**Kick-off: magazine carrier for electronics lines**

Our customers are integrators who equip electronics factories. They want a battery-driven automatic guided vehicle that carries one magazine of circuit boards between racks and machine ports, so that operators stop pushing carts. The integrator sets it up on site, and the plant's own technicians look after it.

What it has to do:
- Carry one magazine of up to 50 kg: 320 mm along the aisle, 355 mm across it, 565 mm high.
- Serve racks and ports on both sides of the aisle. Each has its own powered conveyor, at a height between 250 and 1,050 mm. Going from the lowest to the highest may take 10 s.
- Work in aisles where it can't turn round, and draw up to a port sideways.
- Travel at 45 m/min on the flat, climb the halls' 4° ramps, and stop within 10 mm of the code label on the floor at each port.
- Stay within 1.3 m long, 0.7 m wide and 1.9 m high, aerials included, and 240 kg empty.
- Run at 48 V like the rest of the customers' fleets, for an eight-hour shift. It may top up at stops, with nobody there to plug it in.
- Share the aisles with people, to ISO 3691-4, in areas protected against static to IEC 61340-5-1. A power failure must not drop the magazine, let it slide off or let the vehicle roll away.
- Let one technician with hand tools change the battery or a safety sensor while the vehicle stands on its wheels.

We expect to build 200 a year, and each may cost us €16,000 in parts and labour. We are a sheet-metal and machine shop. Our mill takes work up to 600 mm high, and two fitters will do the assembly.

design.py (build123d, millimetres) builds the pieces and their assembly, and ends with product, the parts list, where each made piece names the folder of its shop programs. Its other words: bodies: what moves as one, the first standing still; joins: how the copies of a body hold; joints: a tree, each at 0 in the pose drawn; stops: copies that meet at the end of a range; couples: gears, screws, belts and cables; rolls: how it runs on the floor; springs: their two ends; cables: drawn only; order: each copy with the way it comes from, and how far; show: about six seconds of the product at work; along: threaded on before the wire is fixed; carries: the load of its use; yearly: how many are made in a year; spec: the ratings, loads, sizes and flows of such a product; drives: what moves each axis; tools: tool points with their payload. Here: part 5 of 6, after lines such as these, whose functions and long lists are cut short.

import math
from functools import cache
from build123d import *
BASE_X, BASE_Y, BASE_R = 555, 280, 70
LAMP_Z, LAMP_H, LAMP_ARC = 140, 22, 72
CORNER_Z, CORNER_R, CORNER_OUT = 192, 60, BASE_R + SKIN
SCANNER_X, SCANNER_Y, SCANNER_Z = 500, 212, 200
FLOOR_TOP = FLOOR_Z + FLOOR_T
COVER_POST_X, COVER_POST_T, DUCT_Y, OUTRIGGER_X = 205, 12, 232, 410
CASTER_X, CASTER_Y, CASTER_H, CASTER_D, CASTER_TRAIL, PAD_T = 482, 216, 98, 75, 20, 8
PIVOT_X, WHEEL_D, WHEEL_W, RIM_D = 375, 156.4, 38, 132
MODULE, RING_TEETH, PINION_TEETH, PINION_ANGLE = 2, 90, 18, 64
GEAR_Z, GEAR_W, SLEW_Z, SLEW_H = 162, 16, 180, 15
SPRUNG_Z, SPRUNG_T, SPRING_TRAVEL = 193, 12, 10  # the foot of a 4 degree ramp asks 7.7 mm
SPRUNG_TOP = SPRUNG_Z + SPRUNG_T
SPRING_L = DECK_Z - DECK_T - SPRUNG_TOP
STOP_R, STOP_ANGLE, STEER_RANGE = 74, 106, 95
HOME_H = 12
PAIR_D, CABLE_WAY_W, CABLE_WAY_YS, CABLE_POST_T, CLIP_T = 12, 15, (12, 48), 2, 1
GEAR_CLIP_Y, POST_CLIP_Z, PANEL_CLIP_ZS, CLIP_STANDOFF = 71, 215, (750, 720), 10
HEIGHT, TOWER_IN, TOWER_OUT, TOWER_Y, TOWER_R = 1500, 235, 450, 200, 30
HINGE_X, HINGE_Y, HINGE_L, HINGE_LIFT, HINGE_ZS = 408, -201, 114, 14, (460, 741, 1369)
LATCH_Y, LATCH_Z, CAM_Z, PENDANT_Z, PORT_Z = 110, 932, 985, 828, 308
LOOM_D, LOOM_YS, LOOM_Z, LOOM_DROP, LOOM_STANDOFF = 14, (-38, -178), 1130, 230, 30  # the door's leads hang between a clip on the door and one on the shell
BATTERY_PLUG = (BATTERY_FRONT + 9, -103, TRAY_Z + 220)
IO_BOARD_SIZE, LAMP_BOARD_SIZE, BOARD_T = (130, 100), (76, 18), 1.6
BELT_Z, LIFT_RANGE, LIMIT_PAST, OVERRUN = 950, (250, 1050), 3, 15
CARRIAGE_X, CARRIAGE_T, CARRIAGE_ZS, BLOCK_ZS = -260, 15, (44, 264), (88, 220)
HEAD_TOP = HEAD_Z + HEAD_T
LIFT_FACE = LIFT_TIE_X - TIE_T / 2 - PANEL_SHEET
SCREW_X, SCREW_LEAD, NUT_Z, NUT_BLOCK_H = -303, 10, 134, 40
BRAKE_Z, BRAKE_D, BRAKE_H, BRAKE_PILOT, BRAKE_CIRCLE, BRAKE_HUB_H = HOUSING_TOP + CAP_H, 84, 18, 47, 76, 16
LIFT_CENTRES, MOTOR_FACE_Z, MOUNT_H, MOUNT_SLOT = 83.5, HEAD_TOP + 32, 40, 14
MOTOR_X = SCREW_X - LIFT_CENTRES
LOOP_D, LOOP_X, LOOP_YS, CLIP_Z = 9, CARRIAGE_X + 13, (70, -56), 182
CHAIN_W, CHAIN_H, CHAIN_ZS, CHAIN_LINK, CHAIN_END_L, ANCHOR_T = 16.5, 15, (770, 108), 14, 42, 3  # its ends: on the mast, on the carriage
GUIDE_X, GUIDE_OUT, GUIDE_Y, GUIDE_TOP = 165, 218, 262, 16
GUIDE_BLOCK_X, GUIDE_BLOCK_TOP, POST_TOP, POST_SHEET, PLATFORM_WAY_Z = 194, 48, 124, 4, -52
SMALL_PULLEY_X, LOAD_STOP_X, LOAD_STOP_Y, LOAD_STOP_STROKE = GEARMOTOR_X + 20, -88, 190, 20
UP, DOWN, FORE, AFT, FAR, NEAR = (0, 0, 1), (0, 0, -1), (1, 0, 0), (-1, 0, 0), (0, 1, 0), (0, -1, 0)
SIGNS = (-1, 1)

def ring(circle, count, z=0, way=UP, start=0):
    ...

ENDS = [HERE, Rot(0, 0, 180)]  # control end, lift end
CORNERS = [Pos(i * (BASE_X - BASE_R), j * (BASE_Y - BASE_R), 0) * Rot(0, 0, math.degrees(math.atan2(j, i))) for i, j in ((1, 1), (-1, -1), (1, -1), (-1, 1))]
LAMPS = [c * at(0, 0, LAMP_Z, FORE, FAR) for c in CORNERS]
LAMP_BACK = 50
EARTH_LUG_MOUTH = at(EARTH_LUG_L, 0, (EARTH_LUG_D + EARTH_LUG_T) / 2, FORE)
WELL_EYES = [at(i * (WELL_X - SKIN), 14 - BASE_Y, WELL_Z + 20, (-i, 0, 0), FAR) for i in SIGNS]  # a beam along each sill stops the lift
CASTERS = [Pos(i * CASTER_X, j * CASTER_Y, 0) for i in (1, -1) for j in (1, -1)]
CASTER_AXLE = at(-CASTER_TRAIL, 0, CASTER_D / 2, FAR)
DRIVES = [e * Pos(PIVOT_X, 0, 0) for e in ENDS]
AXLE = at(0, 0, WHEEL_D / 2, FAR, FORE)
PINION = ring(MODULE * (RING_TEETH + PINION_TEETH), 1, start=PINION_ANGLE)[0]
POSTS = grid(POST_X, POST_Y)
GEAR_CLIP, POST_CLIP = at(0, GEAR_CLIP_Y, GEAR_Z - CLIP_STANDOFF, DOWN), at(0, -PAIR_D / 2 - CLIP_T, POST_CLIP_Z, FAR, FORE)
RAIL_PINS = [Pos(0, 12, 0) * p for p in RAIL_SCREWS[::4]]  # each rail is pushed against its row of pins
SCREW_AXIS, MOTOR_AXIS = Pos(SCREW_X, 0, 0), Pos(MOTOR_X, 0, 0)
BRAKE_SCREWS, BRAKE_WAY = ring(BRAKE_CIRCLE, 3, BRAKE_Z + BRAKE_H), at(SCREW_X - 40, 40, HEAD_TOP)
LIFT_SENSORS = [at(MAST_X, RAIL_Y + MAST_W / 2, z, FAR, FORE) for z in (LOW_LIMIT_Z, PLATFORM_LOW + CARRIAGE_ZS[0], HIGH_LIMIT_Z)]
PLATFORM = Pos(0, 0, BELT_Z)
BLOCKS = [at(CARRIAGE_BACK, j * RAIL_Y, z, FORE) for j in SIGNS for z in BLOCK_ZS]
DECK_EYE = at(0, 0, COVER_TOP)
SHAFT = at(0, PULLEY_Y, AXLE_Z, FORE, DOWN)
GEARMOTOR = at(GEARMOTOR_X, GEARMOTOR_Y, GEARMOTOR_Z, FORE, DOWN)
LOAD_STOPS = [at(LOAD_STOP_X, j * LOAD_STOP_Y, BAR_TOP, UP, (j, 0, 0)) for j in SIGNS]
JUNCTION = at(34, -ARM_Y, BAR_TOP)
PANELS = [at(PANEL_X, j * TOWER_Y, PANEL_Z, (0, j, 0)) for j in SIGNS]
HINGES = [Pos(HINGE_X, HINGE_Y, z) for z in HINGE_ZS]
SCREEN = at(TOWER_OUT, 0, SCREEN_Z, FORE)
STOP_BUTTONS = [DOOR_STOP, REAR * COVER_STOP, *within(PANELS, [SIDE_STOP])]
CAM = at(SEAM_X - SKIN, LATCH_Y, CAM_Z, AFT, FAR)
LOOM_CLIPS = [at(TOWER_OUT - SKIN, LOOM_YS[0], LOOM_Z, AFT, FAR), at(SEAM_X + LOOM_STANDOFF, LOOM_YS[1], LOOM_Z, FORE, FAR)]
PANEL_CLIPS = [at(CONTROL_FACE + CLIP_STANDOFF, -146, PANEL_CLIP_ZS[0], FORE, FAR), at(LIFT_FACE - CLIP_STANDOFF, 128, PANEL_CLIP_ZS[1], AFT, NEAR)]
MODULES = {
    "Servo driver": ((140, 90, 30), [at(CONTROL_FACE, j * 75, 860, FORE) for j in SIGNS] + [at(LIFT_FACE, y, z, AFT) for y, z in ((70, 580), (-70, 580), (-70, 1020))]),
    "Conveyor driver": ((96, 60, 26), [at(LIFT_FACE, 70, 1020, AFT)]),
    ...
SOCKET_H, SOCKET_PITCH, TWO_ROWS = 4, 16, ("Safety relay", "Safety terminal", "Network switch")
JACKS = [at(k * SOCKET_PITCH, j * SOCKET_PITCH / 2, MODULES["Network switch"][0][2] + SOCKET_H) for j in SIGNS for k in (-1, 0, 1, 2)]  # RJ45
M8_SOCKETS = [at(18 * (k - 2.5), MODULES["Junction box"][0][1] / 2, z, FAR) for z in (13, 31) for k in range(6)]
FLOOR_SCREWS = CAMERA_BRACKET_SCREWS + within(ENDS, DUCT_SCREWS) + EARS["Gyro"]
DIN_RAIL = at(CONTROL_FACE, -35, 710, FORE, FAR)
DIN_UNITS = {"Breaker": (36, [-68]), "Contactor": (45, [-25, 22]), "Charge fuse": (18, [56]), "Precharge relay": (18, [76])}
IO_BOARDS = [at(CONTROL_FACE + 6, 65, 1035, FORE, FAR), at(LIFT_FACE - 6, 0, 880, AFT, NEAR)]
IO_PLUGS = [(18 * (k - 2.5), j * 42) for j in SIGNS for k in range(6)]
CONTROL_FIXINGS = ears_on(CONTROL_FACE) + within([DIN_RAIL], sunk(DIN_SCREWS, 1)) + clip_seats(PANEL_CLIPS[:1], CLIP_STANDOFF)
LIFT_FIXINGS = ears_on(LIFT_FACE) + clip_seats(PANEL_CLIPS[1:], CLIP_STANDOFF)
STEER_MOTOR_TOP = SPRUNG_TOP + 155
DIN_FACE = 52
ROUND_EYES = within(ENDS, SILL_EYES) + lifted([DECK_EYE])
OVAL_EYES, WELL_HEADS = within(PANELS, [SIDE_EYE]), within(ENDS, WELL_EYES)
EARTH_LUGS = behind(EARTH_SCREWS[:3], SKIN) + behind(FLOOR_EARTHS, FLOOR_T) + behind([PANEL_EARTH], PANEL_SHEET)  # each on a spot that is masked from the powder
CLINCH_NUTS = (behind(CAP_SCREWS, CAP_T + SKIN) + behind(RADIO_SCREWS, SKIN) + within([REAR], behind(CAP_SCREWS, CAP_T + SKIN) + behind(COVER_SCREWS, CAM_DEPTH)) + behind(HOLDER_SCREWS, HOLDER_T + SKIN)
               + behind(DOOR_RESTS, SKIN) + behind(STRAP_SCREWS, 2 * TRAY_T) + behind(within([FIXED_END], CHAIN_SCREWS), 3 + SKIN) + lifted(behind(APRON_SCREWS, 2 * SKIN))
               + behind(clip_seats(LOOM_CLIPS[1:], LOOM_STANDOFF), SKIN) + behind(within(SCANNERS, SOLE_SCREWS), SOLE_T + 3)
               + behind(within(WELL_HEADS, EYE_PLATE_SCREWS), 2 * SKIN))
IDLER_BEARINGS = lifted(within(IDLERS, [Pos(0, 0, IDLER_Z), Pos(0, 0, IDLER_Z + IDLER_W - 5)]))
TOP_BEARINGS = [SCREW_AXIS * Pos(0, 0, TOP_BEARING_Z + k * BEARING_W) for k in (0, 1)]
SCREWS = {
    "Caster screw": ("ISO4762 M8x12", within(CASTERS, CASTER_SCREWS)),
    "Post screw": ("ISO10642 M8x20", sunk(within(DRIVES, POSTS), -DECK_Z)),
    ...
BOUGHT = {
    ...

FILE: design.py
    **{name: {"bought": size} for name, size in {
        "Foot bearing inner": "BEARING 6202", "Foot bearing outer": "BEARING 6202", "Shaft bearing inner": "BEARING 6802", "Shaft bearing outer": "BEARING 6802",
        "Idler bearing inner": "BEARING 6800", "Idler bearing outer": "BEARING 6800", "Idler clip": "DIN6799 8", "Steering pin": "ISO2338 8x20", "Steering stop": "ISO2338 8x20",
        "Rail pin": "ISO2338 4x10", "Arm dowel": "ISO2338 6x20", "Earth nut": "ISO4032 M4", "Loom nut": "ISO4032 M4", "Housing washer": "ISO7089 M5",
        "Foot dowel": "ISO2338 8x16", "Fork dowel": "ISO2338 6x16", "Eye nut": "ISO4035 M12x1", "Antenna nut": "ISO4035 M8", "Sensor nut": "ISO4035 M8x1", "Gland": "GLAND M16", "Pendant magnet": "MAGNET 20x3",
        "Slot washer": "ISO7089 M6", "Bracket washer": "ISO7089 M5", "Clinch nut": "CLINCH M4", "Floor nut": "CLINCH M4", "Module nut": "CLINCH M4", "Board standoff": "STANDOFF M3x8"}.items()},
    **{name: {"bought": size} for name, (size, _) in SCREWS.items()},
}


def each(name, first=1, last=None):
    """Names of copies: all of a screw's, or first to last."""
    return [f"{name}-{k}" for k in range(first, (last or (len(SCREWS[name][1]) if name in SCREWS and first == 1 else first)) + 1)]


def share(name, k, count=None):
    """The k-th lot of count copies; for screws, the k-th half."""
    count = count or (len(SCREWS[name][1]) // 2 if name in SCREWS else 1)
    return each(name, k * count + 1, (k + 1) * count)


def lots(k, *names):
    return [copy for name in names for copy in (share(name, k) if isinstance(name, str) else share(name[0], k, name[1]))]


def every(*names):
    return [copy for name in names for copy in (each(name) if isinstance(name, str) else each(name[0], 1, name[1]))]


def facing(place, way=UP):
    return [round(v, 4) + 0 for v in (place * Pos(*way)).position - place.position]


def put(names, way, travel=150):
    return {"put": [names] if isinstance(names, str) else names, "from": list(way), "travel": travel}


def led(names, *path):
    return {"put": [names] if isinstance(names, str) else names, "path": [list(move) for move in path]}


def drive_in(names):
    """Steps for screws, one for each direction."""
    ways = {}
    for copy in each(names) if isinstance(names, str) else names:
        name, _, number = copy.rpartition("-")
        size, places = SCREWS[name]
        ways.setdefault((*facing(places[int(number) - 1]), float(size.rpartition("x")[2]) + 2), []).append(copy)
    return [put(group, way[:3], way[3]) for way, group in ways.items()]


def group(name, *steps):
    return {"group": name, "steps": [{"put": steps[0] if isinstance(steps[0], list) else [steps[0]]}, *steps[1:]]}


def wound(name):
    return {"put": [name], "in_place": "wound"}


def joined(how, one, others):
    return [[one, other, how] for other in others]


def paired(how, ones, others):
    return [[one, other, how] for one, other in zip(ones, others, strict=True)]


def hinge(name, on, place, **more):
    return {"name": name, "type": "hinge", "on": on, "moves": name, "at": list(place.position), "axis": facing(place), **more}


def slide(name, on, place, span):
    return {"name": name, "type": "slide", "on": on, "moves": name, "at": list(place.position), "axis": list(UP), "range": span}


SIDES = ("front", "rear")
LIFT_WORK = [z - BELT_Z for z in LIFT_RANGE]
LIFT_TRAVEL = [z + k * OVERRUN for z, k in zip(LIFT_WORK, SIGNS)]
MODULE_NUTS = every(("Module nut", len(CONTROL_FIXINGS + LIFT_FIXINGS)))
CONTROL_NUTS, LIFT_NUTS, FLOOR_NUTS = MODULE_NUTS[: len(CONTROL_FIXINGS)], MODULE_NUTS[len(CONTROL_FIXINGS) :], each("Floor nut", 1, len(FLOOR_SCREWS))

bodies = {
    "chassis": ["Floor plate-1"],
    "lift": every("Carriage plate", "Nut block", "Ball nut", ("Rail block", 4), ("Arm", 2), "Front side plate", "Rear side plate", ("Cross bar", 2), ("Belt bed", 2), ("Wear strip", 2),
                  ("Shaft bearing outer", 2), ("Strand", 2), "Conveyor drive belt", ("Idler pin", 2), ("Idler bearing inner", 4), ("Idler clip", 2), "Gearmotor bracket", "Gearmotor",
                  ("Stop solenoid", 2), "Platform cover", ("Apron eye", 2), ("Guide", 2), ("Guide block", 2), ("Edge eye", 4), ("Sensor post", 2), ("Load eye", 2), "Junction box", ("Platform grommet", 3),
                  "Block screw", "Nut screw", "Nut block screw", "Arm screw", "Bar screw", "Bar end screw", "Bed screw", "Strip screw", "Idler screw", "Gearmotor screw",
                  "Platform fitting screw", "Guide screw", "Guide block screw", "Edge eye screw", "Sensor post screw", "Load eye screw", "Apron screw", "Belly pan", "Pan screw",
                  "Cable clip", "Clip screw", "Bracket screw", ("Bracket washer", 2), ("Slot washer", 2), ("Arm dowel", 4), "Chain anchor", "Anchor screw")
            + ["Round eye-5", "Eye nut-5", "Chain end-2"] + share("Chain screw", 1) + each("Clinch nut", 21, 24),
    "ball screw": every("Ball screw", "Foot bearing inner", ("Top bearing inner", 2), "Spacer", "Locknut", "Screw key", "Brake hub", "Screw pulley") + ["Lift set screw-1"],
    "lift rotor": ["Lift rotor-1", "Motor pulley-1", "Lift set screw-2"],
    "conveyor": every("Drive shaft", ("Key", 3), ("Shaft bearing inner", 2), ("Shaft sleeve", 2), ("Strand pulley", 2), "Shaft pulley", ("Conveyor set screw", 3)),
    "conveyor rotor": ["Gearmotor shaft-1", "Gearmotor pulley-1", "Conveyor set screw-4"],
    "door": every("Door", ("Hinge socket", 3), "Screen", "Screen glass", ("Screen clamp", 2), "Screen screw", "Latch", "Latch clamp", "Latch screw", "Pendant holder", "Holder screw",
                  "Pendant", "Pendant grip", ("Pendant magnet", 2), "Stop button", ("Selector", 2), ("Push button", 3), ("Panel nut", 6), "Loom stud", "Loom clip", "Loom nut")
            + each("Clinch nut", 13, 14) + ["Earth screw-3", "Earth lug-3", "Earth nut-3"],
    "latch": every("Latch spindle", "Latch cam", "Cam washer", "Cam screw"),
}
joints = [
    slide("lift", "chassis", PLATFORM * BLOCKS[0], LIFT_TRAVEL),
    hinge("ball screw", "chassis", TOP_BEARINGS[0]),
    hinge("lift rotor", "chassis", MOTOR_AXIS * Pos(0, 0, MOTOR_FACE_Z)),
    hinge("conveyor", "lift", PLATFORM * SHAFT),
    hinge("conveyor rotor", "lift", PLATFORM * GEARMOTOR),
    hinge("door", "chassis", HINGES[1], range=[-183, 0], after={"latch": 90}, holds_by=["Latch cam-1", "Control shell-1"]),
    hinge("latch", "door", CAM, range=[0, 90], holds_by=["Latch spindle-1", "Latch-1"]),
]
couples = [
    {"follows": "ball screw", "drive": "lift", "ratio": -360 / SCREW_LEAD, "between": ["Ball screw-1", "Ball nut-1"], "unit": True},
    {"follows": "lift rotor", "drive": "ball screw", "between": ["Motor pulley-1", "Screw pulley-1"], "belt": "Lift belt-1"},
    {"follows": "conveyor rotor", "drive": "conveyor", "between": ["Gearmotor pulley-1", "Shaft pulley-1"], "belt": "Conveyor drive belt-1"},
]
drives = [
    {"joint": "lift", "by": ["Lift motor-1", "Lift rotor-1"], "rated": 1350, "peak": 4000, "speed": 100, "brake": True},
    {"joint": "conveyor", "by": ["Gearmotor-1", "Gearmotor shaft-1"], "rated": 4, "peak": 7, "speed": 575},
]
stops = [{"joint": "lift", "at": end, "between": ["Carriage plate-1", buffer]} for end, buffer in zip(LIFT_TRAVEL, ("Buffer-1", "Buffer-3"))]
springs, wheels = [], []

CORNER_CAPS, CORNER_COVERS = every(("Sensor cap", 2), ("Corner cap", 2)), ["Side cover-2", "Side cover-1", "Side cover-1", "Side cover-2"]

# The steel pieces are MIG welded; the thin covers are TIG welded and ground flush.
joins = [
    *joined("weld", "Floor plate-1", every(("Web", 2), ("Bulkhead", 2))),
    *[[web, other, "weld"] for web in each("Web", 1, 2) for other in every(("Bulkhead", 2), ("Deck plate", 2), ("End beam", 2))],
    *[[f"Deck plate-{k}", f"{other}-{k}", "weld"] for k in (1, 2) for other in ("Bulkhead", "End beam")], ["Side cover-1", "Side cover-2", "weld"],
    *joined("press", "Floor plate-1", FLOOR_NUTS), *joined("press", "Control panel-1", CONTROL_NUTS), *joined("press", "Lift panel-1", LIFT_NUTS),
    *paired("weld", each("Caster pad", 1, 4), ["Web-1", "Web-2"] * 2), *paired("weld", each("Caster pad", 1, 4), ["End beam-1"] * 2 + ["End beam-2"] * 2),
    *[[side, top, "weld"] for side in each("Side cover", 1, 2) for top in each("Top cover", 1, 2)], *paired("weld", each("Side cover", 1, 2), each("Well liner", 1, 2)),
    *[[cheek, other, "weld"] for k in (0, 1) for cheek in share("Nose cheek", k, 2) for other in lots(k, "Nose", "Top cover")], *paired("weld", CORNER_CAPS, each("Top cover", 1, 2) * 2),
    *paired("weld", CORNER_CAPS, CORNER_COVERS), *paired("glue", each("Lamp housing", 1, 4), CORNER_COVERS), *paired("glue", each("Corner sensor", 1, 2), CORNER_COVERS[:2]),
    *paired("glue", each("Lamp lens", 1, 4), each("Lamp housing", 1, 4)), *[[b, side, "glue"] for b in each("Bumper", 1, 2) for side in each("Side cover", 1, 2)],
    *[[post, other, "weld"] for post in each("Mast upright", 1, 2) for other in ("Mast foot-1", "Head plate-1", "Tie bar-3", "Tie bar-4")], *paired("weld", each("Rail pad", 1, 2), each("Mast upright", 1, 2)),
    *[[post, other, "weld"] for post in each("Column", 1, 2) for other in ("Control foot-1", "Tie bar-1", "Tie bar-2", "Battery tray-1")], ["Battery tray-1", "Control foot-1", "weld"],
    *paired("weld", every(("Control lug", 4), ("Lift lug", 4)), sorted(each("Tie bar", 1, 4) * 2)), *joined("weld", "Chain guide-1", ["Mast foot-1", "Head plate-1"]),
    *paired("press", each("Tube plug", 1, 2), each("Column", 1, 2)),
    *paired("press", each("Foot dowel", 1, 4), sorted(each("Deck plate", 1, 2) * 2)), *paired("press", each("Bump ring", 1, 8), each("Post", 1, 8)),
    *paired("press", each("Rail pin", 1, 2 * len(RAIL_PINS)), sorted(each("Rail pad", 1, 2) * len(RAIL_PINS))), *joined("press", "Carriage plate-1", each("Arm dowel", 1, 4)),
    ["Foot bearing inner-1", "Ball screw-1", "press"], *joined("press", "Ball screw-1", each("Top bearing inner", 1, 2)),
    *paired("press", each("Shaft bearing outer", 1, 2), ["Front side plate-1", "Rear side plate-1"]),
    *joined("snap", "Platform cover-1", each("Apron eye", 1, 2)),
    *joined("snap", "DIN rail-1", every("Breaker", ("Contactor", 2), "Charge fuse", "Precharge relay")), *paired("press", each("Board standoff", 1, 8), ["Control panel-1"] * 4 + ["Lift panel-1"] * 4),
    ["Plinth-1", "Control shell-1", "weld"], ["Plinth-2", "Lift shell-1", "weld"], *joined("weld", "Control shell-1", each("Hinge pin", 1, 3)), *joined("weld", "Door-1", every(("Hinge socket", 3), "Loom stud")),
    *paired("press", each("Clinch nut", 1, len(CLINCH_NUTS)), ["Control shell-1"] * 6 + ["Lift shell-1"] * 6 + ["Door-1"] * 2 + ["Control shell-1"] * 2 + ["Battery tray-1"] * 2 + ["Chain guide-1"] * 2 + ["Belly pan-1"] * 4
            + ["Control shell-1"] + ["Scanner bracket-1"] * 2 + ["Scanner bracket-2"] * 2 + ["Well liner-1"] * 4 + ["Well liner-2"] * 4),
    *paired("weld", each("Scanner shelf", 1, 2), each("Plinth", 1, 2)), *joined("weld", "Lift shell-1", each("Wall rib", 1, 2)), *paired("glue", each("Button backing", 1, 2), each("Control side panel", 1, 2)),
    *joined("glue", "Control shell-1", every(("Control side panel", 2), "Speaker")), *joined("glue", "Lift shell-1", every(("Lift side panel", 2), ("Brush strip", 4))),
    *paired("snap", every("Grommet", ("Web grommet", 2), ("Platform grommet", 3)), every("Control shell", ("Web", 2), "Front side plate", "Rear side plate", "Rear side plate")),
    *[[magnet, other, how] for magnet in each("Pendant magnet", 1, 2) for other, how in (("Pendant grip-1", "glue"), ("Pendant holder-1", "magnet"))],
]

for k, side in enumerate(SIDES):
    frame, bogie, steer, wheel, pinion = DRIVES[k], f"{side} suspension", f"{side} steering", f"{side} wheel", f"{side} pinion"
    plate, gear = f"Sprung plate-{k + 1}", f"Ring gear-{k + 1}"
    bodies[bogie] = lots(k, "Sprung plate", ("Bush", 4), "Bush screw", "Slew outer ring", "Steering motor", ("Steering stop", 2), "Home sensor", "Sensor nut", "Slew outer screw", "Steering motor screw", "Pinion guard", "Guard screw")
    bodies[steer] = lots(k, "Ring gear", "Slew inner ring", "Steering pin", "Wheel bracket", ("Fork dowel", 2), "Hub drive", "Hub screw", "Fork screw", "Slew inner screw",
                         "Cable post", "Cable post screw", "Clip standoff", ("Pair clip", 2), ("Pair clip screw", 2))
    bodies[wheel] = lots(k, "Hub", "Wheel rim", "Tread", "Rim screw")
    bodies[pinion] = lots(k, "Pinion", "Steering shaft", "Pinion set screw")
    bodies[f"{side} idler"] = lots(k, "Idler", ("Idler bearing outer", 2))
    joints += [slide(bogie, "chassis", frame * POSTS[0] * Pos(0, 0, SPRUNG_TOP), [-SPRING_TRAVEL, SPRING_TRAVEL]),  # the wheel follows dips and bumps
               hinge(steer, bogie, frame * Pos(0, 0, SLEW_Z + SLEW_H / 2), range=[-STEER_RANGE, STEER_RANGE]),
               hinge(wheel, steer, frame * AXLE, axis=list(FAR)), hinge(pinion, bogie, frame * PINION * Pos(0, 0, SPRUNG_TOP)),
               hinge(f"{side} idler", "lift", IDLER_BEARINGS[2 * k], axis=list(FORE))]
    couples += [{"follows": pinion, "drive": steer, "ratio": -RING_TEETH / PINION_TEETH, "between": [f"Pinion-{k + 1}", gear]},
                {"follows": f"{side} idler", "drive": "conveyor", "between": lots(k, "Idler", "Strand pulley"), "belt": f"Strand-{k + 1}"}]
    drives += [{"joint": steer, "by": lots(k, "Steering motor", "Steering shaft"), "rated": 27, "peak": 60, "speed": 90},
               {"joint": wheel, "by": lots(k, "Hub drive", "Hub"), "rated": 28, "peak": 70, "speed": 611, "brake": True}]
    stops += [{"joint": bogie, "at": i * SPRING_TRAVEL, "between": [f"Bush-{4 * k + 1}", f"{name}-{4 * k + 1}"]} for i, name in zip(SIGNS, ("Post washer", "Bump ring"))]
    springs += [{"copy": name, "from": [bogie, list((frame * p * Pos(0, 0, SPRUNG_TOP)).position)], "to": ["chassis", list((frame * p * Pos(0, 0, SPRUNG_TOP + SPRING_L)).position)]} for name, p in zip(share("Spring", k, 4), POSTS)]
    wheels += [[wheel, f"Tread-{k + 1}"]]
    joins += [*joined("press", plate, lots(k, ("Steering stop", 2))), *joined("press", gear, lots(k, "Steering pin")), *joined("press", f"Wheel bracket-{k + 1}", share("Fork dowel", k, 2)),
              [f"Tread-{k + 1}", f"Wheel rim-{k + 1}", "glue"],  # a wheel maker casts it onto the primed rim
              *joined("press", f"Idler-{k + 1}", share("Idler bearing outer", k, 2))]

for k, side in enumerate(("near", "far")):
    bodies[f"{side} stop"] = [f"Stop pin-{k + 1}"]
    joints += [slide(f"{side} stop", "lift", PLATFORM * LOAD_STOPS[k] * Pos(0, 0, 40), [0, LOAD_STOP_STROKE])]
    drives += [{"joint": f"{side} stop", "by": lots(k, "Stop solenoid", "Stop pin"), "rated": 15, "peak": 20, "speed": 100}]

for k, place in enumerate(CASTERS):
    swivel, wheel = f"caster {k + 1} swivel", f"caster {k + 1} wheel"
    bodies[swivel], bodies[wheel] = share("Caster fork", k), share("Caster wheel", k)
    joints += [hinge(swivel, "chassis", place * Pos(0, 0, CASTER_H - 8)), hinge(wheel, swivel, place * CASTER_AXLE)]
    wheels += [[wheel, f"Caster wheel-{k + 1}"]]


def drive_unit(k):
    frame = DRIVES[k]
    out = facing(frame, FAR)
    back = [-v for v in out]
    return [
        group(f"wheel {k + 1}", f"Wheel rim-{k + 1}", put(share("Tread", k), back, 45)),
        group(f"gear {k + 1}", f"Ring gear-{k + 1}", put(share("Steering pin", k), UP, 20), put(share("Cable post", k), DOWN, 70), *drive_in(share("Cable post screw", k)),
              put(share("Clip standoff", k), DOWN, 10), put(share("Pair clip", 2 * k), DOWN, 10), put(share("Pair clip", 2 * k + 1), out, 20), *drive_in(share("Pair clip screw", k, 2))),
        group(f"drive {k + 1}", f"Wheel bracket-{k + 1}", put(share("Fork dowel", k, 2), UP, 20), put(lots(k, "Hub drive", "Hub"), out, 70), *drive_in(share("Hub screw", k)),
              put(f"@wheel {k + 1}", back, 45), *drive_in(share("Rim screw", k)), put(f"@gear {k + 1}", UP, 40), *drive_in(share("Fork screw", k))),
        group(f"steering {k + 1}", f"Sprung plate-{k + 1}", put(share("Steering stop", k, 2), DOWN, 20), put(share("Home sensor", k), UP, 20), put(share("Sensor nut", k), UP, 25),
              put(lots(k, "Steering motor", "Steering shaft"), UP, 50), *drive_in(share("Steering motor screw", k)), put(share("Pinion", k), DOWN, 35), *drive_in(share("Pinion set screw", k)),
              put(lots(k, "Slew inner ring", "Slew outer ring"), DOWN, 20), *drive_in(share("Slew outer screw", k)), put(f"@drive {k + 1}", DOWN, 50), *drive_in(share("Slew inner screw", k)),
              led(share("Pinion guard", k), (0, 0, -35), [150 * v for v in facing(frame, FORE)]), *drive_in(share("Guard screw", k))),
        put(share("Spring", k, 4), DOWN, 120), put(f"@steering {k + 1}", DOWN, 360), put(share("Bush", k, 4), DOWN, 110), *drive_in(share("Bush screw", k)),
        put(share("Post washer", k, 4), DOWN, 10), *drive_in(share("Post end screw", k)),
    ]


def conveyor_side(k):
    inward = (AFT, FORE)[k]
    return [
        group(f"idler {k + 1}", f"Idler-{k + 1}", *[put(lots(2 * k + n, "Idler bearing inner", "Idler bearing outer"), (FORE, AFT)[(k + n) % 2], 10) for n in (0, 1)],
              put(share("Idler pin", k), (FORE, AFT)[k], 35), put(share("Idler clip", k), DOWN, 16)),
        group(f"side {k + 1}", ("Front side plate-1", "Rear side plate-1")[k], put(lots(k, "Shaft bearing inner", "Shaft bearing outer"), inward, 10), put(share("Belt bed", k), inward, 20),
              *drive_in(share("Bed screw", k)), put(share("Wear strip", k), UP, 10), *drive_in(share("Strip screw", k)), put(f"@idler {k + 1}", inward, 20),
              put(share("Slot washer", k), (FORE, AFT)[k], 10), *drive_in(share("Idler screw", k)), put(each("Platform grommet", k + 1, 2 * k + 1), (FORE, AFT)[k], 20)),
    ]


def nutted(name, nut, place):
    way = facing(place)
    return [put(name, way, 50), put(nut, [-v for v in way], 45)]


def well_head(k):
    place = WELL_HEADS[k]
    return [put(each("Clinch nut", 30 + 2 * k, 31 + 2 * k), facing(place, DOWN), 10),
            group(f"well head {k + 1}", f"Eye plate-{k + 1}", *nutted(f"Well eye-{k + 1}", f"Eye nut-{k + 8}", place)),
            put(f"@well head {k + 1}", facing(place), 50), *drive_in(share("Eye plate screw", k, 2))]


def earthed(k):
    inward = facing(EARTH_LUGS[k])
    return [*drive_in(share("Earth screw", k, 1)), put(share("Earth lug", k), inward, 12), put(share("Earth nut", k), inward, 12)]


def panel_clip(k):
    out = facing(PANEL_CLIPS[k])
    return [put(f"Clip standoff-{k + 3}", out, 20), put(f"Pair clip-{k + 5}", out, 20), *drive_in([f"Pair clip screw-{k + 5}"])]

def roofed_scanner(k):
    """From above, through the shelf and the hood, as it is changed."""
    hood = ("Front scanner hood-1", "Rear scanner hood-1")[k]
    return [group(f"scanner {k + 1}", f"Scanner sole-{k + 1}", put([f"Scanner-{k + 1}", hood], UP, 20), *drive_in(share("Scanner screw", k))), put(f"@scanner {k + 1}", UP, 140),
            *drive_in(share("Sole screw", k)), put(share("Scanner roof", k), (FORE, AFT)[k], 60), *drive_in(share("Roof screw", k))]


order = [
    {"put": ["Floor plate-1"]}, put(each("Web", 1, 2), UP), put(each("Bulkhead", 1, 2), UP, 250), put(each("Deck plate", 1, 2), UP),
    put("End beam-1", FORE), put("End beam-2", AFT), put(["Caster pad-1", "Caster pad-3"], FAR), put(["Caster pad-2", "Caster pad-4"], NEAR),
    put(FLOOR_NUTS, DOWN, 10), *earthed(3), *earthed(4), *earthed(5), *[put(lots(k, "Caster plate", "Caster fork", "Caster wheel"), DOWN, 60) for k in range(4)], *drive_in("Caster screw"),
    put("Web grommet-1", NEAR, 15), put("Web grommet-2", FAR, 15), put(each("Foot dowel", 1, 4), UP, 20),
    put(each("Post", 1, 8), DOWN, 220), *drive_in("Post screw"), put(each("Bump ring", 1, 8), DOWN, 120), *drive_unit(0), *drive_unit(1),
    group("camera", "Camera bracket-1", put("Code camera-1", UP, 30), *drive_in("Camera screw")), put("@camera", UP), put(every(("Cable duct", 2), "Gyro"), UP), *drive_in("Floor screw"),
    *[step for k in (0, 1) for step in (group(f"scanner bracket {k + 1}", f"Scanner bracket-{k + 1}", put(each("Clinch nut", 26 + 2 * k, 27 + 2 * k), DOWN, 10)), put(f"@scanner bracket {k + 1}", (FAR, NEAR)[k]))],
    *drive_in("Scanner bracket screw"),
    group("hood", "Side cover-1", put("Well liner-1", FAR), put("Side cover-2", FAR), put("Well liner-2", NEAR), put(each("Top cover", 1, 2), UP, 20),
          *[put(cap, facing(place), 20) for cap, place in zip(CORNER_CAPS, LAMPS)], put(each("Nose cheek", 1, 4), UP, 40), put(each("Nose", 1, 2), UP, 50),
          *[step for k in range(4) for step in nutted(f"Round eye-{k + 1}", f"Eye nut-{k + 1}", ROUND_EYES[k]) + well_head(k)],
          *earthed(0), *earthed(1), put(each("Cover post", 1, 4), DOWN, 110), *drive_in("Hood screw")),
    put("@hood", UP, 380), *drive_in("Cover post screw"), put("End cover-1", FORE, 20), put("End cover-2", AFT, 20), *drive_in("End cover screw"),
    *[step for k, place in enumerate(LAMPS) for step in (
        group(f"lamp {k + 1}", f"Lamp housing-{k + 1}", put(share("Lamp lens", k), facing(place), 20), put(share("Lamp board", k), facing(place, DOWN), 20), *drive_in(share("Lamp screw", k, 2))),
        put(f"@lamp {k + 1}", facing(place), 50))],
    *[put(share("Corner sensor", k), facing(LAMPS[k]), 20) for k in (0, 1)], put("Bumper-1", FORE, 600), put("Bumper-2", AFT, 600),

    group("ball screw", ["Ball screw-1", "Ball nut-1"], put(["Foot bearing inner-1", "Foot bearing outer-1"], DOWN, 20), put("Nut block-1", UP, 360), *drive_in("Nut screw")),
    group("lift motor", "Motor mount-1", put(["Lift motor-1", "Lift rotor-1"], DOWN, 60), *drive_in("Lift motor screw"), put("Motor pulley-1", UP, 30), *drive_in(["Lift set screw-2"])),
    group("carriage", "Carriage plate-1", put(each("Arm dowel", 1, 2), NEAR, 15), put(each("Arm dowel", 3, 4), FAR, 15)),
    group("mast", "Mast foot-1", put(each("Mast upright", 1, 2), UP, 20), put(each("Rail pad", 1, 2), FORE, 20), put(each("Tie bar", 3, 4), AFT, 20), put(each("Lift lug", 1, 4), AFT, 20),
          group("chain guide", "Chain guide-1", put(each("Clinch nut", 19, 20), FAR, 10)), put("@chain guide", UP, 20), put("Head plate-1", UP, 20),
          put(each("Rail pin", 1, 2 * len(RAIL_PINS)), FORE, 15), put(each("Rail", 1, 2), FORE, 30), *drive_in("Rail screw"), put(each("Rail block", 1, 4), UP, 360), put(each("Buffer", 1, 2), UP, 20), put(each("Buffer", 3, 4), DOWN, 20),
          put(each("Lift sensor", 1, 3), FAR, 30), *drive_in("Lift sensor screw"), put(each("Housing shim", 1, 4), UP, 10), put("Foot housing-1", UP, 30), put(each("Housing washer", 1, 4), UP, 20),
          led(each("Foot housing screw"), (0, 0, 30), (120, 0, 0)), led("@ball screw", (0, 0, 18), (120, 0, 0)), put(each("Housing shim", 5, 8), UP, 10),
          put("Top housing-1", UP, 100), *[put(lots(n, "Top bearing inner", "Top bearing outer"), UP, 100) for n in (0, 1)], put("Spacer-1", UP, 70), put("Locknut-1", UP, 60),
          put("Bearing cap-1", UP, 70), put("@carriage", NEAR, 400), *drive_in("Block screw"), *drive_in("Nut block screw"),
          # The carriage is run to each end by hand, and the housing there is shimmed and tightened where the nut has put it.
          put(each("Housing washer", 5, 8), UP, 15), *drive_in("Top housing screw"), put("Screw key-1", FAR, 40), put(["Screw brake-1", "Brake hub-1"], UP, 60), *drive_in("Brake screw"),
          # The belt is looped over the motor's flanged pulley, and the plain one slides down into it. With the mount slack, it lifts off the plain pulley again.
          put("@lift motor", UP, 220), wound("Lift belt-1"), put("Screw pulley-1", UP, 40), *drive_in(["Lift set screw-1"]),
          put(each("Slot washer", 3, 6), UP, 10), *drive_in("Mount screw"), put("Gland-1", UP, 15), put("Belt guard-1", UP, 90), *drive_in("Belt guard screw"),
          put("Chain end-1", NEAR, 30), *drive_in(share("Chain screw", 0)),
          group("lift panel", "Lift panel-1", put(each("Board standoff", 5, 8) + LIFT_NUTS, FORE, 12)), put("@lift panel", AFT, 90), *drive_in(each("Panel screw", 5, 8)),
          put(each("Servo driver", 3, 5) + ["Conveyor driver-1", "Terminal block-2", "Safety terminal-1", "IO board-2"], AFT, 50), *drive_in("Lift module screw"), *drive_in(share("Board screw", 1))),
    put("@mast", UP, 120), led(each("Foot bolt", 5, 6), (0, 0, 30), (120, 0, 0)), *drive_in(each("Foot bolt", 7, 8)), *panel_clip(1),
    put("Cable clip-1", FORE, 20), *drive_in("Clip screw"),
    group("chain anchor", "Chain anchor-1", put("Chain end-2", FAR, 20), *drive_in(share("Chain screw", 1))), put("@chain anchor", FORE, 30), *drive_in("Anchor screw"),
    put("Arm-1", NEAR, 40), put("Arm-2", FAR, 40), *drive_in("Arm screw"),
    group("lift shell", "Lift shell-1", put(each("Wall rib", 1, 2), AFT, 20), put("Plinth-2", AFT, 30), put("Scanner shelf-2", AFT, 60), put(each("Clinch nut", 7, 8), DOWN, 10), put(each("Clinch nut", 9, 12), FORE, 10), put(each("Cover standoff", 1, 4), AFT, 20),
          put(each("Brush strip", 1, 4), AFT, 20), put(["Charging pad-1", "Charging face-1"], AFT, 20), *drive_in("Pad screw")),
    led("@lift shell", (0, 0, 70), (-1, 0, 0), (0, 0, 1200)), *drive_in(each("Shell screw", 5, 8)), *drive_in("Wall screw"), put("Lift side panel-1", FAR, 30), put("Lift side panel-2", NEAR, 30),
    group("rear cover", "Rear cover-1", *[step for name, n in (("Stop button-2", 7), ("Push button-4", 8), ("Push button-5", 9)) for step in nutted(name, f"Panel nut-{n}", STOP_BUTTONS[1])]),
    led("@rear cover", (0, 0, 80), (-120, 0, 0)), *drive_in("Rear cover screw"), put("Lift cap-1", UP, 50), *drive_in(share("Cap screw", 1)),

    group("control frame", "Control foot-1", put(each("Column", 1, 2), UP, 20), put("Battery tray-1", UP, 20), put(each("Tie bar", 1, 2), FORE, 20), put(each("Control lug", 1, 4), FORE, 20),
          put(each("Clinch nut", 17, 18), AFT, 10), put(each("Tube plug", 1, 2), UP, 20),
          group("control panel", "Control panel-1", put(each("Board standoff", 1, 4) + CONTROL_NUTS, AFT, 12), *earthed(6)), put("@control panel", FORE, 30), *drive_in(each("Panel screw", 1, 4)),
          put(every(("Servo driver", 2), "Terminal block", "Safety relay", "Converter", "Network switch", "Wi-Fi client", "Pendant receiver", "Computer", "DIN rail", "IO board"), FORE, 60),
          *drive_in("Control module screw"), *drive_in("DIN rail screw"), *drive_in(share("Board screw", 0)), put(every("Breaker", ("Contactor", 2), "Charge fuse", "Precharge relay"), FORE, 30)),
    put("@control frame", UP, 120), *drive_in(each("Foot bolt", 1, 4)), *panel_clip(0),
    group("control shell", "Control shell-1", put("Plinth-1", FORE, 30), put("Scanner shelf-1", FORE, 60), put(each("Hinge pin", 1, 3), FORE, 20), put(each("Clinch nut", 1, 2), DOWN, 10), put(each("Clinch nut", 3, 6), NEAR, 10),
          put(each("Clinch nut", 15, 16) + ["Clinch nut-25"], AFT, 10), put(each("Door rest", 1, 2), FORE, 10), put("Grommet-1", FAR, 10), put("Service socket-1", AFT, 20), *drive_in("Socket screw"),
          put("Speaker-1", FAR, 30)),
    led("@control shell", (0, 0, 80), (5, 0, 0), (0, 0, 1170)), *drive_in(each("Shell screw", 1, 4)),
    put("Battery-1", FORE, 220), put("Battery strap-1", FORE, 80), *drive_in("Strap screw"),  # through the doorway, as it is changed
    *[step for k, place in enumerate(PANELS) for step in (
        group(f"side panel {k + 1}", f"Control side panel-{k + 1}", *nutted(f"Stop button-{k + 3}", f"Panel nut-{k + 10}", place), *nutted(f"Oval eye-{k + 1}", f"Eye nut-{k + 6}", place),
              put(share("Optical link", k), facing(place, DOWN), 30), *drive_in(share("Link screw", k)), put(share("Button backing", k), facing(place, DOWN), 50)), put(f"@side panel {k + 1}", facing(place), 50))],
    put("Port radio-1", FAR, 30), *drive_in("Radio screw"), *roofed_scanner(0), *roofed_scanner(1), put("Loom standoff-1", FORE, 20), put("Loom clip-2", FORE, 20), *drive_in("Loom clip screw"),
    group("door", "Door-1", put(every(("Hinge socket", 3), "Loom stud"), AFT, 30), put(each("Clinch nut", 13, 14), AFT, 10), put("Pendant holder-1", FORE, 20), *drive_in("Holder screw"), *earthed(2),
          put("Loom clip-1", AFT, 15), put("Loom nut-1", AFT, 20),
          *[step for n, name in enumerate(every("Stop button", ("Selector", 2), ("Push button", 3))) for step in nutted(name, f"Panel nut-{n + 1}", SCREEN)],
          put(["Screen-1", "Screen glass-1"], FORE, 50), put(each("Screen clamp", 1, 2), AFT, 40), *drive_in("Screen screw"),
          put(["Latch-1", "Latch spindle-1"], FORE, 70), put("Latch clamp-1", AFT, 30), *drive_in("Latch screw"), put("Latch cam-1", AFT, 10), put("Cam washer-1", AFT, 10), *drive_in("Cam screw")),
    led("@door", (0, 0, HINGE_LIFT - 1), (150, 0, 0)), group("pendant", ["Pendant-1", "Pendant grip-1"], put(each("Pendant magnet", 1, 2), AFT, 10)), led("@pendant", (0, 0, 13), (60, 0, 0)),
    group("control cap", "Control cap-1", *[step for k in (1, 2) for step in (put(f"Antenna-{k}", UP, 20), put(f"Antenna nut-{k}", DOWN, 15))]), put("@control cap", UP, 50), *drive_in(share("Cap screw", 0)),

    *conveyor_side(0), *conveyor_side(1),
    group("shaft", "Drive shaft-1", put("Key-3", DOWN, 10), put("Shaft pulley-1", FORE, 130), put(each("Key", 1, 2), DOWN, 10), put("Strand pulley-1", FORE, 80), put("Strand pulley-2", AFT, 80), *drive_in(each("Conveyor set screw", 1, 3)),
          put("Shaft sleeve-1", FORE, 40), put("Shaft sleeve-2", AFT, 40)),
    group("pan", "Belly pan-1", put(each("Clinch nut", 21, 22), FAR, 10), put(each("Clinch nut", 23, 24), NEAR, 10)),
    group("gearmotor", "Gearmotor bracket-1", put(["Gearmotor-1", "Gearmotor shaft-1"], AFT, 40), *drive_in("Gearmotor screw")),
    group("conveyor", "@side 1", put(each("Cross bar", 1, 2), AFT, 20), *drive_in(share("Bar end screw", 0)), put("@gearmotor", UP, 70), *[put(lots(k, "Stop solenoid", "Stop pin"), UP, 70) for k in (0, 1)],
          put("Junction box-1", UP, 70), *drive_in("Platform fitting screw"), put("Gearmotor pulley-1", FORE, 25), *drive_in(["Conveyor set screw-4"]), put("@shaft", AFT, 10),
          wound("Strand-1"), wound("Conveyor drive belt-1"), wound("Strand-2"),  # the endless belts are looped over the shaft's free end
          put("@side 2", AFT, 30), *drive_in(share("Bar end screw", 1)), put(each("Bracket washer", 1, 2), UP, 10), *drive_in("Bracket screw"), put("@pan", DOWN, 40), *drive_in("Pan screw")),
    put("@conveyor", UP, 650), *drive_in("Bar screw"),
    group("platform cover", "Platform cover-1", *nutted("Round eye-5", "Eye nut-5", DECK_EYE), put("Apron eye-1", NEAR, 25), put("Apron eye-2", FAR, 25)),
    put("@platform cover", UP, 100), *drive_in("Apron screw"), put(each("Guide", 1, 2), UP, 20), *drive_in("Guide screw"), put(each("Guide block", 1, 2), UP, 20), *drive_in("Guide block screw"),
    put(each("Edge eye", 1, 4), UP, 40), *drive_in("Edge eye screw"), put(each("Sensor post", 1, 2), UP, 20), *drive_in("Sensor post screw"), put(each("Load eye", 1, 2), NEAR, 20), *drive_in("Load eye screw"),
]

# ---- Wiring
# Fixed runs are tied to the frames and the door every 200 mm; the ties and most plugs are left out
CABLE_BEND = 3.6  # radius in diameters
TWIST_R, TWIST_Z = 60, 320  # the traction cables' free S: 8.5 diameters
TRUNK_D, SAFETY_CABLE_D, TRUNK_R = 16, 14, 50
LOOM_TOP, LOOM_DOOR_X, LOOM_LANE, LOOM_ROOM = LOOM_Z + 36, 389, (388, -126), 26
RED, BLUE, ORANGE, GREEN, YELLOW, SLATE, DARK = (f"{colour} rubber" for colour in ("#c0281e", "#2456a6", "#e0761c", "#2f8f4a", "#d8c21e", "#70767a", "black"))


def lead(d, finish, *way):
    """A cable through corners, which it rounds (a fourth number is the radius, or None where it hangs free); a body's name stands before the corners that ride on it."""
    body, corners = "chassis", []
    for stop in way:
        if isinstance(stop, str):
            body = stop
        else:
            x, y, z, r = (*stop, CABLE_BEND * d)[:4]
            corners.append((body, Vector(x, y, z), r))
    legs = [(b[1] - a[1]).normalized() for a, b in zip(corners, corners[1:])]
    through = [(*corners[0][:2], legs[0])]
    for (body, spot, r), a, b in zip(corners[1:], legs, legs[1:]):
        if r is None:
            continue
        half = math.radians(a.get_angle(b)) / 2
        middle = (body, spot + (b - a) * (r * math.tan(half / 2) / 2 / math.cos(half)), (a + b).normalized())
        through += [(body, spot - a * r * math.tan(half), a), middle, (body, spot + b * r * math.tan(half), b)] if half > 0.05 else [middle]
    return {"d": d, "finish": finish, "through": [[on, [round(v, 2) for v in spot], [round(v, 4) for v in heading]] for on, spot, heading in [*through, (*corners[-1][:2], legs[-1])]]}


def spots(frame, *points):
    return [(frame * Pos(p)).position for p in points]


def socket(name, k, along, row=0):
    (_, _, height), places = MODULES[name]
    return spots(places[k], (along, row * SOCKET_PITCH / 2, height + SOCKET_H))[0]


def terminal(name, k, along, row):
    return spots(DIN_RAIL, (DIN_UNITS[name][1][k] + along, row * 32, DIN_FACE))[0]


def io_plug(k, number):
    return spots(IO_BOARDS[k], (*IO_PLUGS[number - 1], BOARD_T))[0]


def into(plug, x):
    """From the wiring layer at x into a socket."""
    return [(x, plug.Y, plug.Z), plug]


def patch(d, finish, a, b, x):
    """From socket to socket over the layer at x, with a square corner where there is room."""
    square = min(abs(a.Y - b.Y), abs(a.Z - b.Z)) > 2 * CABLE_BEND * d
    return lead(d, finish, *into(a, x)[::-1], *[(x, a.Y, b.Z)] * square, *into(b, x))


def riser(k, j, x, y, z, plug, back=0):
    """From the base up through a corner of a tower into a socket; it steps back where it passes the door's loom."""
    lane = j * (y - 36)
    step = [(x, lane, LOOM_Z - 120), (x - back, lane, LOOM_Z - 40)] if back else []
    way = spots(ENDS[k], (x, j * y, z), (x, j * y, 280), (x, lane, 340), *step, (x - back, lane, plug.Z))
    return [*way, *into(plug, way[-1].X)]


def clipped(clip, d):
    return spots(clip, (0, 0, d / 2 + CLIP_T))[0]


def from_lug(number, straight):
    """Out of a ring terminal."""
    return spots(EARTH_LUGS[number - 1] * EARTH_LUG_MOUTH, (0, 0, 0), (0, 0, straight))


def to_junction(k, *way):
    """Over the platform to a socket of the junction box."""
    plug, corners = spots(PLATFORM * JUNCTION * M8_SOCKETS[k], (0, 0, 6))[0], spots(PLATFORM, *[p[:3] for p in way])
    return ["lift", *[(*spot, *p[3:]) for spot, p in zip(corners, way)], (plug.X, corners[-1].Y, plug.Z), plug]


def loom(angle=None):
    """A lead's corners through the door's loom, in its middle or at an angle round it: down through the door's clip, round the hanging U, up through the shell's clip and over to its lane."""
    aside = Vector() if angle is None else ring(LOOM_D - 4, 1, start=angle)[0].position
    door, shell = (clipped(clip, LOOM_D) for clip in LOOM_CLIPS)
    back, over = Vector(aside.X, -aside.Y), Vector(*LOOM_LANE, LOOM_Z) - shell
    inner = back.dot(over.normalized())
    a, b, lane = door + aside, shell + back, shell + back + over - over.normalized() * 2 * inner
    low, r = LOOM_Z - LOOM_DROP - aside.Y, (a.Y - b.Y) / 2
    return [(LOOM_DOOR_X + aside.X, a.Y, LOOM_TOP + aside.X), (a.X, a.Y, LOOM_TOP + aside.X), a, (a.X, a.Y, low + r / 2, r), (a.X, a.Y - r / 2, low, None),
            "chassis", (b.X, b.Y, low, None), (b.X, b.Y, low + r), b, (b.X, b.Y, LOOM_TOP - inner), (lane.X, lane.Y, LOOM_TOP - inner)]


def from_door(d, finish, place, depth, plug, angle):
    """From a switch on the door through the loom to a socket."""
    back, way = spots(place, (0, 0, -depth))[0], loom(angle)
    (x, y, _), (u, v, _) = way[0], way[-1]
    return lead(d, finish, "door", *into(back, x)[::-1], (x, y, back.Z), *way, (u, v, plug.Z), *into(plug, u))


def end_harness(k):
    """What both ends have: a steered wheel, two lamps, a corner sensor, two heads of the well's light barriers."""
    end, side, frame = ENDS[k], SIDES[k], DRIVES[k]
    traction, steering = (lambda u: socket("Servo driver", 2 * k, u)), (lambda u: socket("Servo driver", 2 * k + 1, u))
    leads = []
    under, clip = clipped(GEAR_CLIP, PAIR_D).Z, clipped(PANEL_CLIPS[k], PAIR_D)
    for d, finish, u, i in ((7, ORANGE, 30, 1), (5, GREEN, 15, -1)):
        aside, plug = i * (PAIR_D - d) / 2, traction(u)
        x, axis = clip.X + (aside, -aside)[k], spots(frame, (aside, 0, TWIST_Z))[0]
        rise = [(x, clip.Y, clip.Z + 25), (346 + 5 * i, -143, clip.Z + 85), (346 + 5 * i, -143, plug.Z)] if k == 0 else [(x, clip.Y, clip.Z + 38 - 4 * i), (-439 + 3 * i, 100 - 3 * i, clip.Z + 38 - 4 * i)]
        leads += [lead(d, finish, f"{side} steering", *spots(frame, (10 * i, 132, WHEEL_D / 2 + 42)), (*spots(frame, (10 * i, 132, under))[0], 24),
                       *spots(frame, (aside, GEAR_CLIP_Y + 14, under), (aside, GEAR_CLIP_Y - 14, under), (aside, 0, POST_CLIP_Z - 25), (aside, 0, POST_CLIP_Z + 6)),
                       "chassis", (*axis, TWIST_R), (x, clip.Y, TWIST_Z, TWIST_R), *rise, *into(plug, rise[-1][0]))]
    motor, home = spots(frame * PINION, (0, 23, STEER_MOTOR_TOP - 15), (0, 45, STEER_MOTOR_TOP - 15)), spots(frame, (0, -STOP_R, SPRUNG_TOP + HOME_H), (0, -STOP_R, 229), (-5, -52, 229), (-5, -52, 290))
    way = [(370, -146, 290), (370, -146, steering(-35).Z)] if k == 0 else [(-356, 52, 360), (-424, -30, 440)]
    leads += [lead(7, ORANGE, f"{side} suspension", motor[0], "chassis", (*motor[1], 21), (motor[1].X, motor[1].Y, steering(-55).Z - 60 * k), *into(steering(-55), (motor[1].X, -440)[k])),
              lead(3, DARK, f"{side} suspension", *home[:2], "chassis", *home[2 : 4 - k], *way, *into(steering(-35), way[-1][0])),
              lead(3, DARK, *spots(end * CORNERS[0], (BASE_R, 0, CORNER_Z + 24), (59, 0, CORNER_Z + 24), (59, 0, 176)), *riser(k, 1, 434, 180, 176, io_plug(k, 10)))]
    for j, lamp, eye in ((1, 12, 11), (-1, 7, 8)):
        corner, beam = end * CORNERS[(0, 2)[j < 0]], WELL_EYES[1].position
        leads += [lead(4, SLATE, *spots(corner, (LAMP_BACK - BOARD_T, 0, LAMP_Z), (0, 0, LAMP_Z)), *riser(k, j, 424, 188, LAMP_Z, io_plug(k, lamp))),
                  lead(3, DARK, *spots(end, (285, j * (BASE_Y - 30), 98), (285, j * 215, 98), (320, j * 215, 165)), *riser(k, j, 417, 191, 165, io_plug(k, eye))),
                  lead(3, YELLOW, *spots(end, (beam.X + 30, -j * beam.Y, beam.Z), (290, -j * beam.Y, beam.Z), (330, j * 228, 176)), *riser(k, j, (410, 442)[k], (190, 172)[k], 176, (safety(-22, j), rear_safety(-11, -j))[k]))]
    return leads


def base_run(y, z):
    """Along a duct from the lift end to the control end, below the sweep of the traction motors."""
    return [(-320, y, 140), (-265, y, z), (265, y, z), (320, y, 140)]


main_block, lift_block = (lambda u: socket("Terminal block", 0, u)), (lambda u: socket("Terminal block", 1, u))
computer, converter, receiver = ((lambda u, name=name: socket(name, 0, u)) for name in ("Computer", "Converter", "Pendant receiver"))
safety, switch = (lambda u, j: socket("Safety relay", 0, u, -j)), (lambda k: spots(MODULES["Network switch"][1][0] * JACKS[k], (0, 0, 0))[0])
rear_safety = lambda u, j: socket("Safety terminal", 0, u, j)
driver = lambda number, u: socket("Servo driver", number - 1, u)
breaker, contactor = (lambda u, row: terminal("Breaker", 0, u, row)), (lambda k, u, row: terminal("Contactor", k, u, row))
fuse, precharge = ((lambda u, row, name=name: terminal(name, 0, u, row)) for name in ("Charge fuse", "Precharge relay"))
screen = lambda u: spots(SCREEN, (u, 0, -35 - SOCKET_H))[0]
LOOP_R = (LOOP_YS[0] - LOOP_YS[1]) / 2
LOOP_Z = LIFT_RANGE[0] - OVERRUN + CHAIN_ZS[1] - LOOP_R - LIFT_TRAVEL[0] / 2
CHAIN_LOOP = [(LOOP_X, y, LOOP_Z, LOOP_R) for y in LOOP_YS]
SLOT_RUN, FLOOR_RUN, DECK_RUN, CLIP_RUN, EDGE_RUN = -TOWER_IN - 11.5, FLOOR_TOP + 12, PLATFORM_WAY_Z, CARRIAGE_X + 1 + LOOP_D / 2, GUIDE_OUT + 4
GLAND_RUN, TRUNK_RUN, DOOR_RUN = HEAD_TOP + 76, LIFT_FACE - 16, TOWER_OUT - 4.5
SCANNER_PLUG = Vector(SCANNER_X - 42, SCANNER_Y, SCANNER_Z + 25)

# Rails
#   48 V, 40 A: battery (BMS, 60 A fuse, plug) > 10 mm2 > breaker > 6 mm2 > two contactors in series > terminal block 1 > trunk > terminal block 2.
#     The precharge relay bridges the second contactor through 22 ohm (2.4 A) until the drivers' capacitors are charged.
#   Charging, 20 A: pad > 4 mm2 > 25 A fuse > the breaker's battery side, so the isolator parts both sources from every load.
#     The BMS reports charge, temperature and warnings to the computer on its own CAN lead. The computer starts and stops the pad over CAN, from terminal block 2.
#     The same lead holds the pad's 24 V enable, which drops with the isolator.
#   24 V, 10 A: breaker > converter, which the first selector switches on > terminal blocks, switch and IO boards, for logic, sensors, lamps and brakes. It stays up when the contactors open.
#   Screen, Wi-Fi client and camera take their 24 V over Ethernet, the scanners over their safety leads.
# Between the towers
#   trunk, 16 mm, in the far duct: 2 x 6 mm2 for 48 V, 2 x 1.5 mm2 for 24 V and a screened CAN pair
#   safety cable, 14 mm, in the near duct, from the safety terminal to the safety controller: 20 pairs of 0.25 mm2, screened. Sensor supply 1, safe torque off 2, brakes 1,
#     stop button 2, bumper 2, well barriers 2, platform low 1, four speeds and angles 8, spare 1.
# Motors; each driver has a grey lead with 48 V, 24 V and CAN from its terminal block, and a yellow one with two channels of safe torque off and its speed signals to the safety controller or terminal
#   front, rear wheel, 10 A, 30 A peak: servo drivers 1, 3; an orange 1.5 mm2 cable with the brake pair and a green encoder cable, which leave the unit on its steering axis
#   front, rear steering, 3 A, 9 A peak: servo drivers 2, 4; one orange hybrid cable with the encoder; the home sensor on its own lead to the same driver
#   lift, 10 A, 30 A peak: servo driver 5; orange cable with the motor's brake pair, green encoder cable; the screw's brake and speed sensor on their own lead; both limit sensors straight to the driver
#   conveyor, 2 A, and its Hall sensors: conveyor driver, with safe torque off like the rest > energy chain, with 48 V, 24 V and CAN > junction box, which also reads the platform's nine sensors
#   load stops, 2 A to pull: junction box, with their end switches. The belts back off before a pin is pulled, and the vehicle drives only with both pins up.
# Safety controller
#   in: four stop buttons, two bumpers, two scanners, two well barriers, the mode selector, the reset and brake-release buttons, the pendant's enable, the contactors' mirror contacts,
#     the platform-low sensor (on while the belts are under 300 mm, so a broken lead reads as raised), and the speeds and angles of wheels, steering, lift motor and screw
#   out: contactors, precharge, safe torque off of all six drivers, brakes, and the scanners' fields, which follow speed and direction
#   A scanner or a well barrier ramps the drives to rest and then takes their torque off; the contactors stay shut. A stop button or a bumper opens them too, until reset is pressed.
#   Sideways travel is allowed only while the platform-low sensor is on.
#   Sideways, and with the platform raised, ramps are 0.5 m/s2. The wheel brakes alone give 1.2 to 1.5 m/s2; the casters stay down to 1.8 with 50 kg at full height.
#   The screw's brake drops in at each stop, and whenever screw and motor part company.
# Signals: lamps, corner and distance sensors and the rear buttons > IO boards (CAN; both are alike, so some inputs are spare); start button > screen; scanners, screen, service socket, Wi-Fi > switch;
#   camera, gyro, speaker, optical links, pendant receiver and port reader > computer. There is no fan.
# Static: hood > floor plate and door > control panel by 1.5 mm2 leads. Panels, frames and chassis meet through bare threads and dowels, and the floor plate's drag wire leads to the floor.
cables = [
    *[lead(7, finish, (BATTERY_PLUG[0], breaker(u, -1).Y, BATTERY_PLUG[2]), *into(breaker(u, -1), BATTERY_PLUG[0])) for finish, u in ((RED, 9), (DARK, -9))],
    patch(5, RED, breaker(9, 1), contactor(0, 6, 1), 360), patch(5, RED, contactor(0, -8, -1), contactor(1, -8, -1), 360),
    patch(5, RED, contactor(1, 0, 1) + Vector(0, 0, 6), main_block(36), 360), patch(5, DARK, breaker(-9, 1) - Vector(0, 0, 6), main_block(18), 369),
    patch(3, RED, contactor(1, 0, -1), precharge(-4, -1), 372), patch(3, RED, precharge(-4, 1), main_block(-20), 375),
    *[patch(4, finish, fuse(u, -1) + Vector(0, 0, 7), breaker(v, -1) + Vector(0, 0, 7), x) for finish, u, v, x in ((RED, -4, 9, 354), (DARK, 4, -9, 360))],
    lead(4, SLATE, BATTERY_PLUG, (*BATTERY_PLUG[:2], 760), (375, -108, 810), (375, -108, 1100), (371, -75, 1150), (371, -75, 1250), *into(computer(-39), 371)),
    patch(5, RED, breaker(9, 1) + Vector(0, 0, 7), converter(-56), 361), patch(5, DARK, breaker(-9, 1) + Vector(0, 0, 6), converter(-46), 368), patch(5, BLUE, main_block(27), converter(-35), 352), patch(4, BLUE, converter(-10), io_plug(0, 1), 345),
    patch(4, BLUE, converter(30), socket("Network switch", 0, -34), 356), patch(5, SLATE, main_block(9), computer(78), 381),
    patch(7, SLATE, main_block(-2), socket("Servo driver", 0, 50), 392), patch(7, SLATE, main_block(-12), socket("Servo driver", 1, 30), 347),
    *[patch(4, YELLOW, contactor(n, 14, 1) - Vector(0, 0, 6), safety(u, -1), 376 - 8 * n) for n, u in ((0, -44), (1, -55))], patch(3, YELLOW, precharge(4, 1), safety(-55, 1), 356),
    patch(4, BLUE, safety(33, 1), converter(-22), 386), patch(4, YELLOW, safety(-33, -1), driver(1, -33), 353), patch(4, YELLOW, safety(-44, 1), driver(2, -44), 353),
    patch(3, SLATE, safety(55, 1), io_plug(0, 5), 373),
    patch(3, YELLOW, receiver(-20), safety(55, -1), 350), patch(4, SLATE, receiver(20), computer(4), 362),
    patch(4, SLATE, io_plug(0, 2), computer(20), 357), patch(5, BLUE, switch(7), computer(-70), 360), patch(5, BLUE, switch(3), socket("Wi-Fi client", 0, 26), 340),
    *[lead(3, DARK, (298, y, HEIGHT - 12), (298, y, 1440), (366, y, 1440), (366, y, z + 30), *into(socket("Wi-Fi client", 0, z - 1182), 366)) for y, z in ((-95, 1195), (15, 1217))],

    # Beside the battery every lead keeps to the side lanes, clear of its way out.
    lead(TRUNK_D, ORANGE, (TRUNK_RUN, 45, 800), (TRUNK_RUN, 144, 800), (TRUNK_RUN, 144, 420), (-412, 141, 350), (-412, 172, 280), (-412, 172, 140), *base_run(DUCT_Y - 10, FLOOR_RUN),
         (412, 172, 140), (412, 172, 280), (410, 139, 340), (410, 139, main_block(-31).Z, TRUNK_R), (*into(main_block(-31), 350)[0], TRUNK_R), main_block(-31)),
    lead(SAFETY_CABLE_D, YELLOW, (TRUNK_RUN, -100, 785), (TRUNK_RUN, -100, 750), (TRUNK_RUN, -138, 680), (TRUNK_RUN, -138, 420), (-410, -138, 350), (-410, -170, 280), (-410, -170, 140),
         *base_run(14 - DUCT_Y, FLOOR_RUN), *riser(0, -1, 421, 173, 120, safety(17, 1))),
    lead(9, RED, (-TOWER_OUT, 0, PORT_Z), (-421, 0, PORT_Z, 27), (-428, 166, PORT_Z), (-428, 166, 120), *base_run(DUCT_Y + 10, FLOOR_RUN), (428, 166, 120), (428, 166, 400), (428, 180, 520),
         (428, 180, fuse(0, 1).Z), *into(fuse(0, 1), 428)),
    lead(5, SLATE, (-TOWER_OUT, -9.5, PORT_Z), (-430, -9.5, PORT_Z), *into(lift_block(-9), -430)),
    *[patch(7, SLATE, lift_block(u), socket("Servo driver", n, v), -436) for n, u, v in ((2, 34, 55), (3, -34, 55), (4, -26, -55))],
    patch(5, SLATE, lift_block(26), socket("Conveyor driver", 0, -36), -428), patch(4, BLUE, lift_block(19), io_plug(1, 1), -424), patch(4, SLATE, lift_block(12), io_plug(1, 2), -430),
    *[patch(4, YELLOW, rear_safety(u, j), plug, x) for u, j, plug, x in ((-44, 1, driver(3, -10), -424), (-44, -1, driver(4, 30), -430), (33, -1, driver(5, -40), -444), (33, 1, socket("Conveyor driver", 0, 10), -434))],
    *end_harness(0), *end_harness(1),
    *[lead(d, finish, (MOTOR_X, y, MOTOR_FACE_Z - 158), (MOTOR_X, y, 1180), (x, y - 20, 1150), (x, -70, 1110), *into(socket("Servo driver", 4, u), x)) for d, finish, x, y, u in ((7, ORANGE, -435, -12, 50), (5, GREEN, -443, 12, 30))],
    lead(4, YELLOW, *spots(SCREW_AXIS * Rot(0, 0, 135), (BRAKE_D / 2, 0, BRAKE_Z + 9)), (*spots(BRAKE_WAY, (0, 0, BRAKE_Z + 9 - HEAD_TOP))[0], 12),
         *spots(BRAKE_WAY, (0, 0, -140)), (-427, 40, 1194), (-427, -70, 1090), *into(socket("Servo driver", 4, 10), -427)),
    *[lead(3, DARK, *spots(place, (-16, 0, 11)), (-378, y, place.position.Z), (-378, y, z), (-420, 110, z), *[(-420, plug.Y, z)] * (z > plug.Z + 1), *into(plug, -420))
      for place, y, z, plug in zip(LIFT_SENSORS, (146, 150, 146), (driver(5, -25).Z, 945, driver(5, -10).Z), (driver(5, -25), rear_safety(44, 1), driver(5, -10)))],
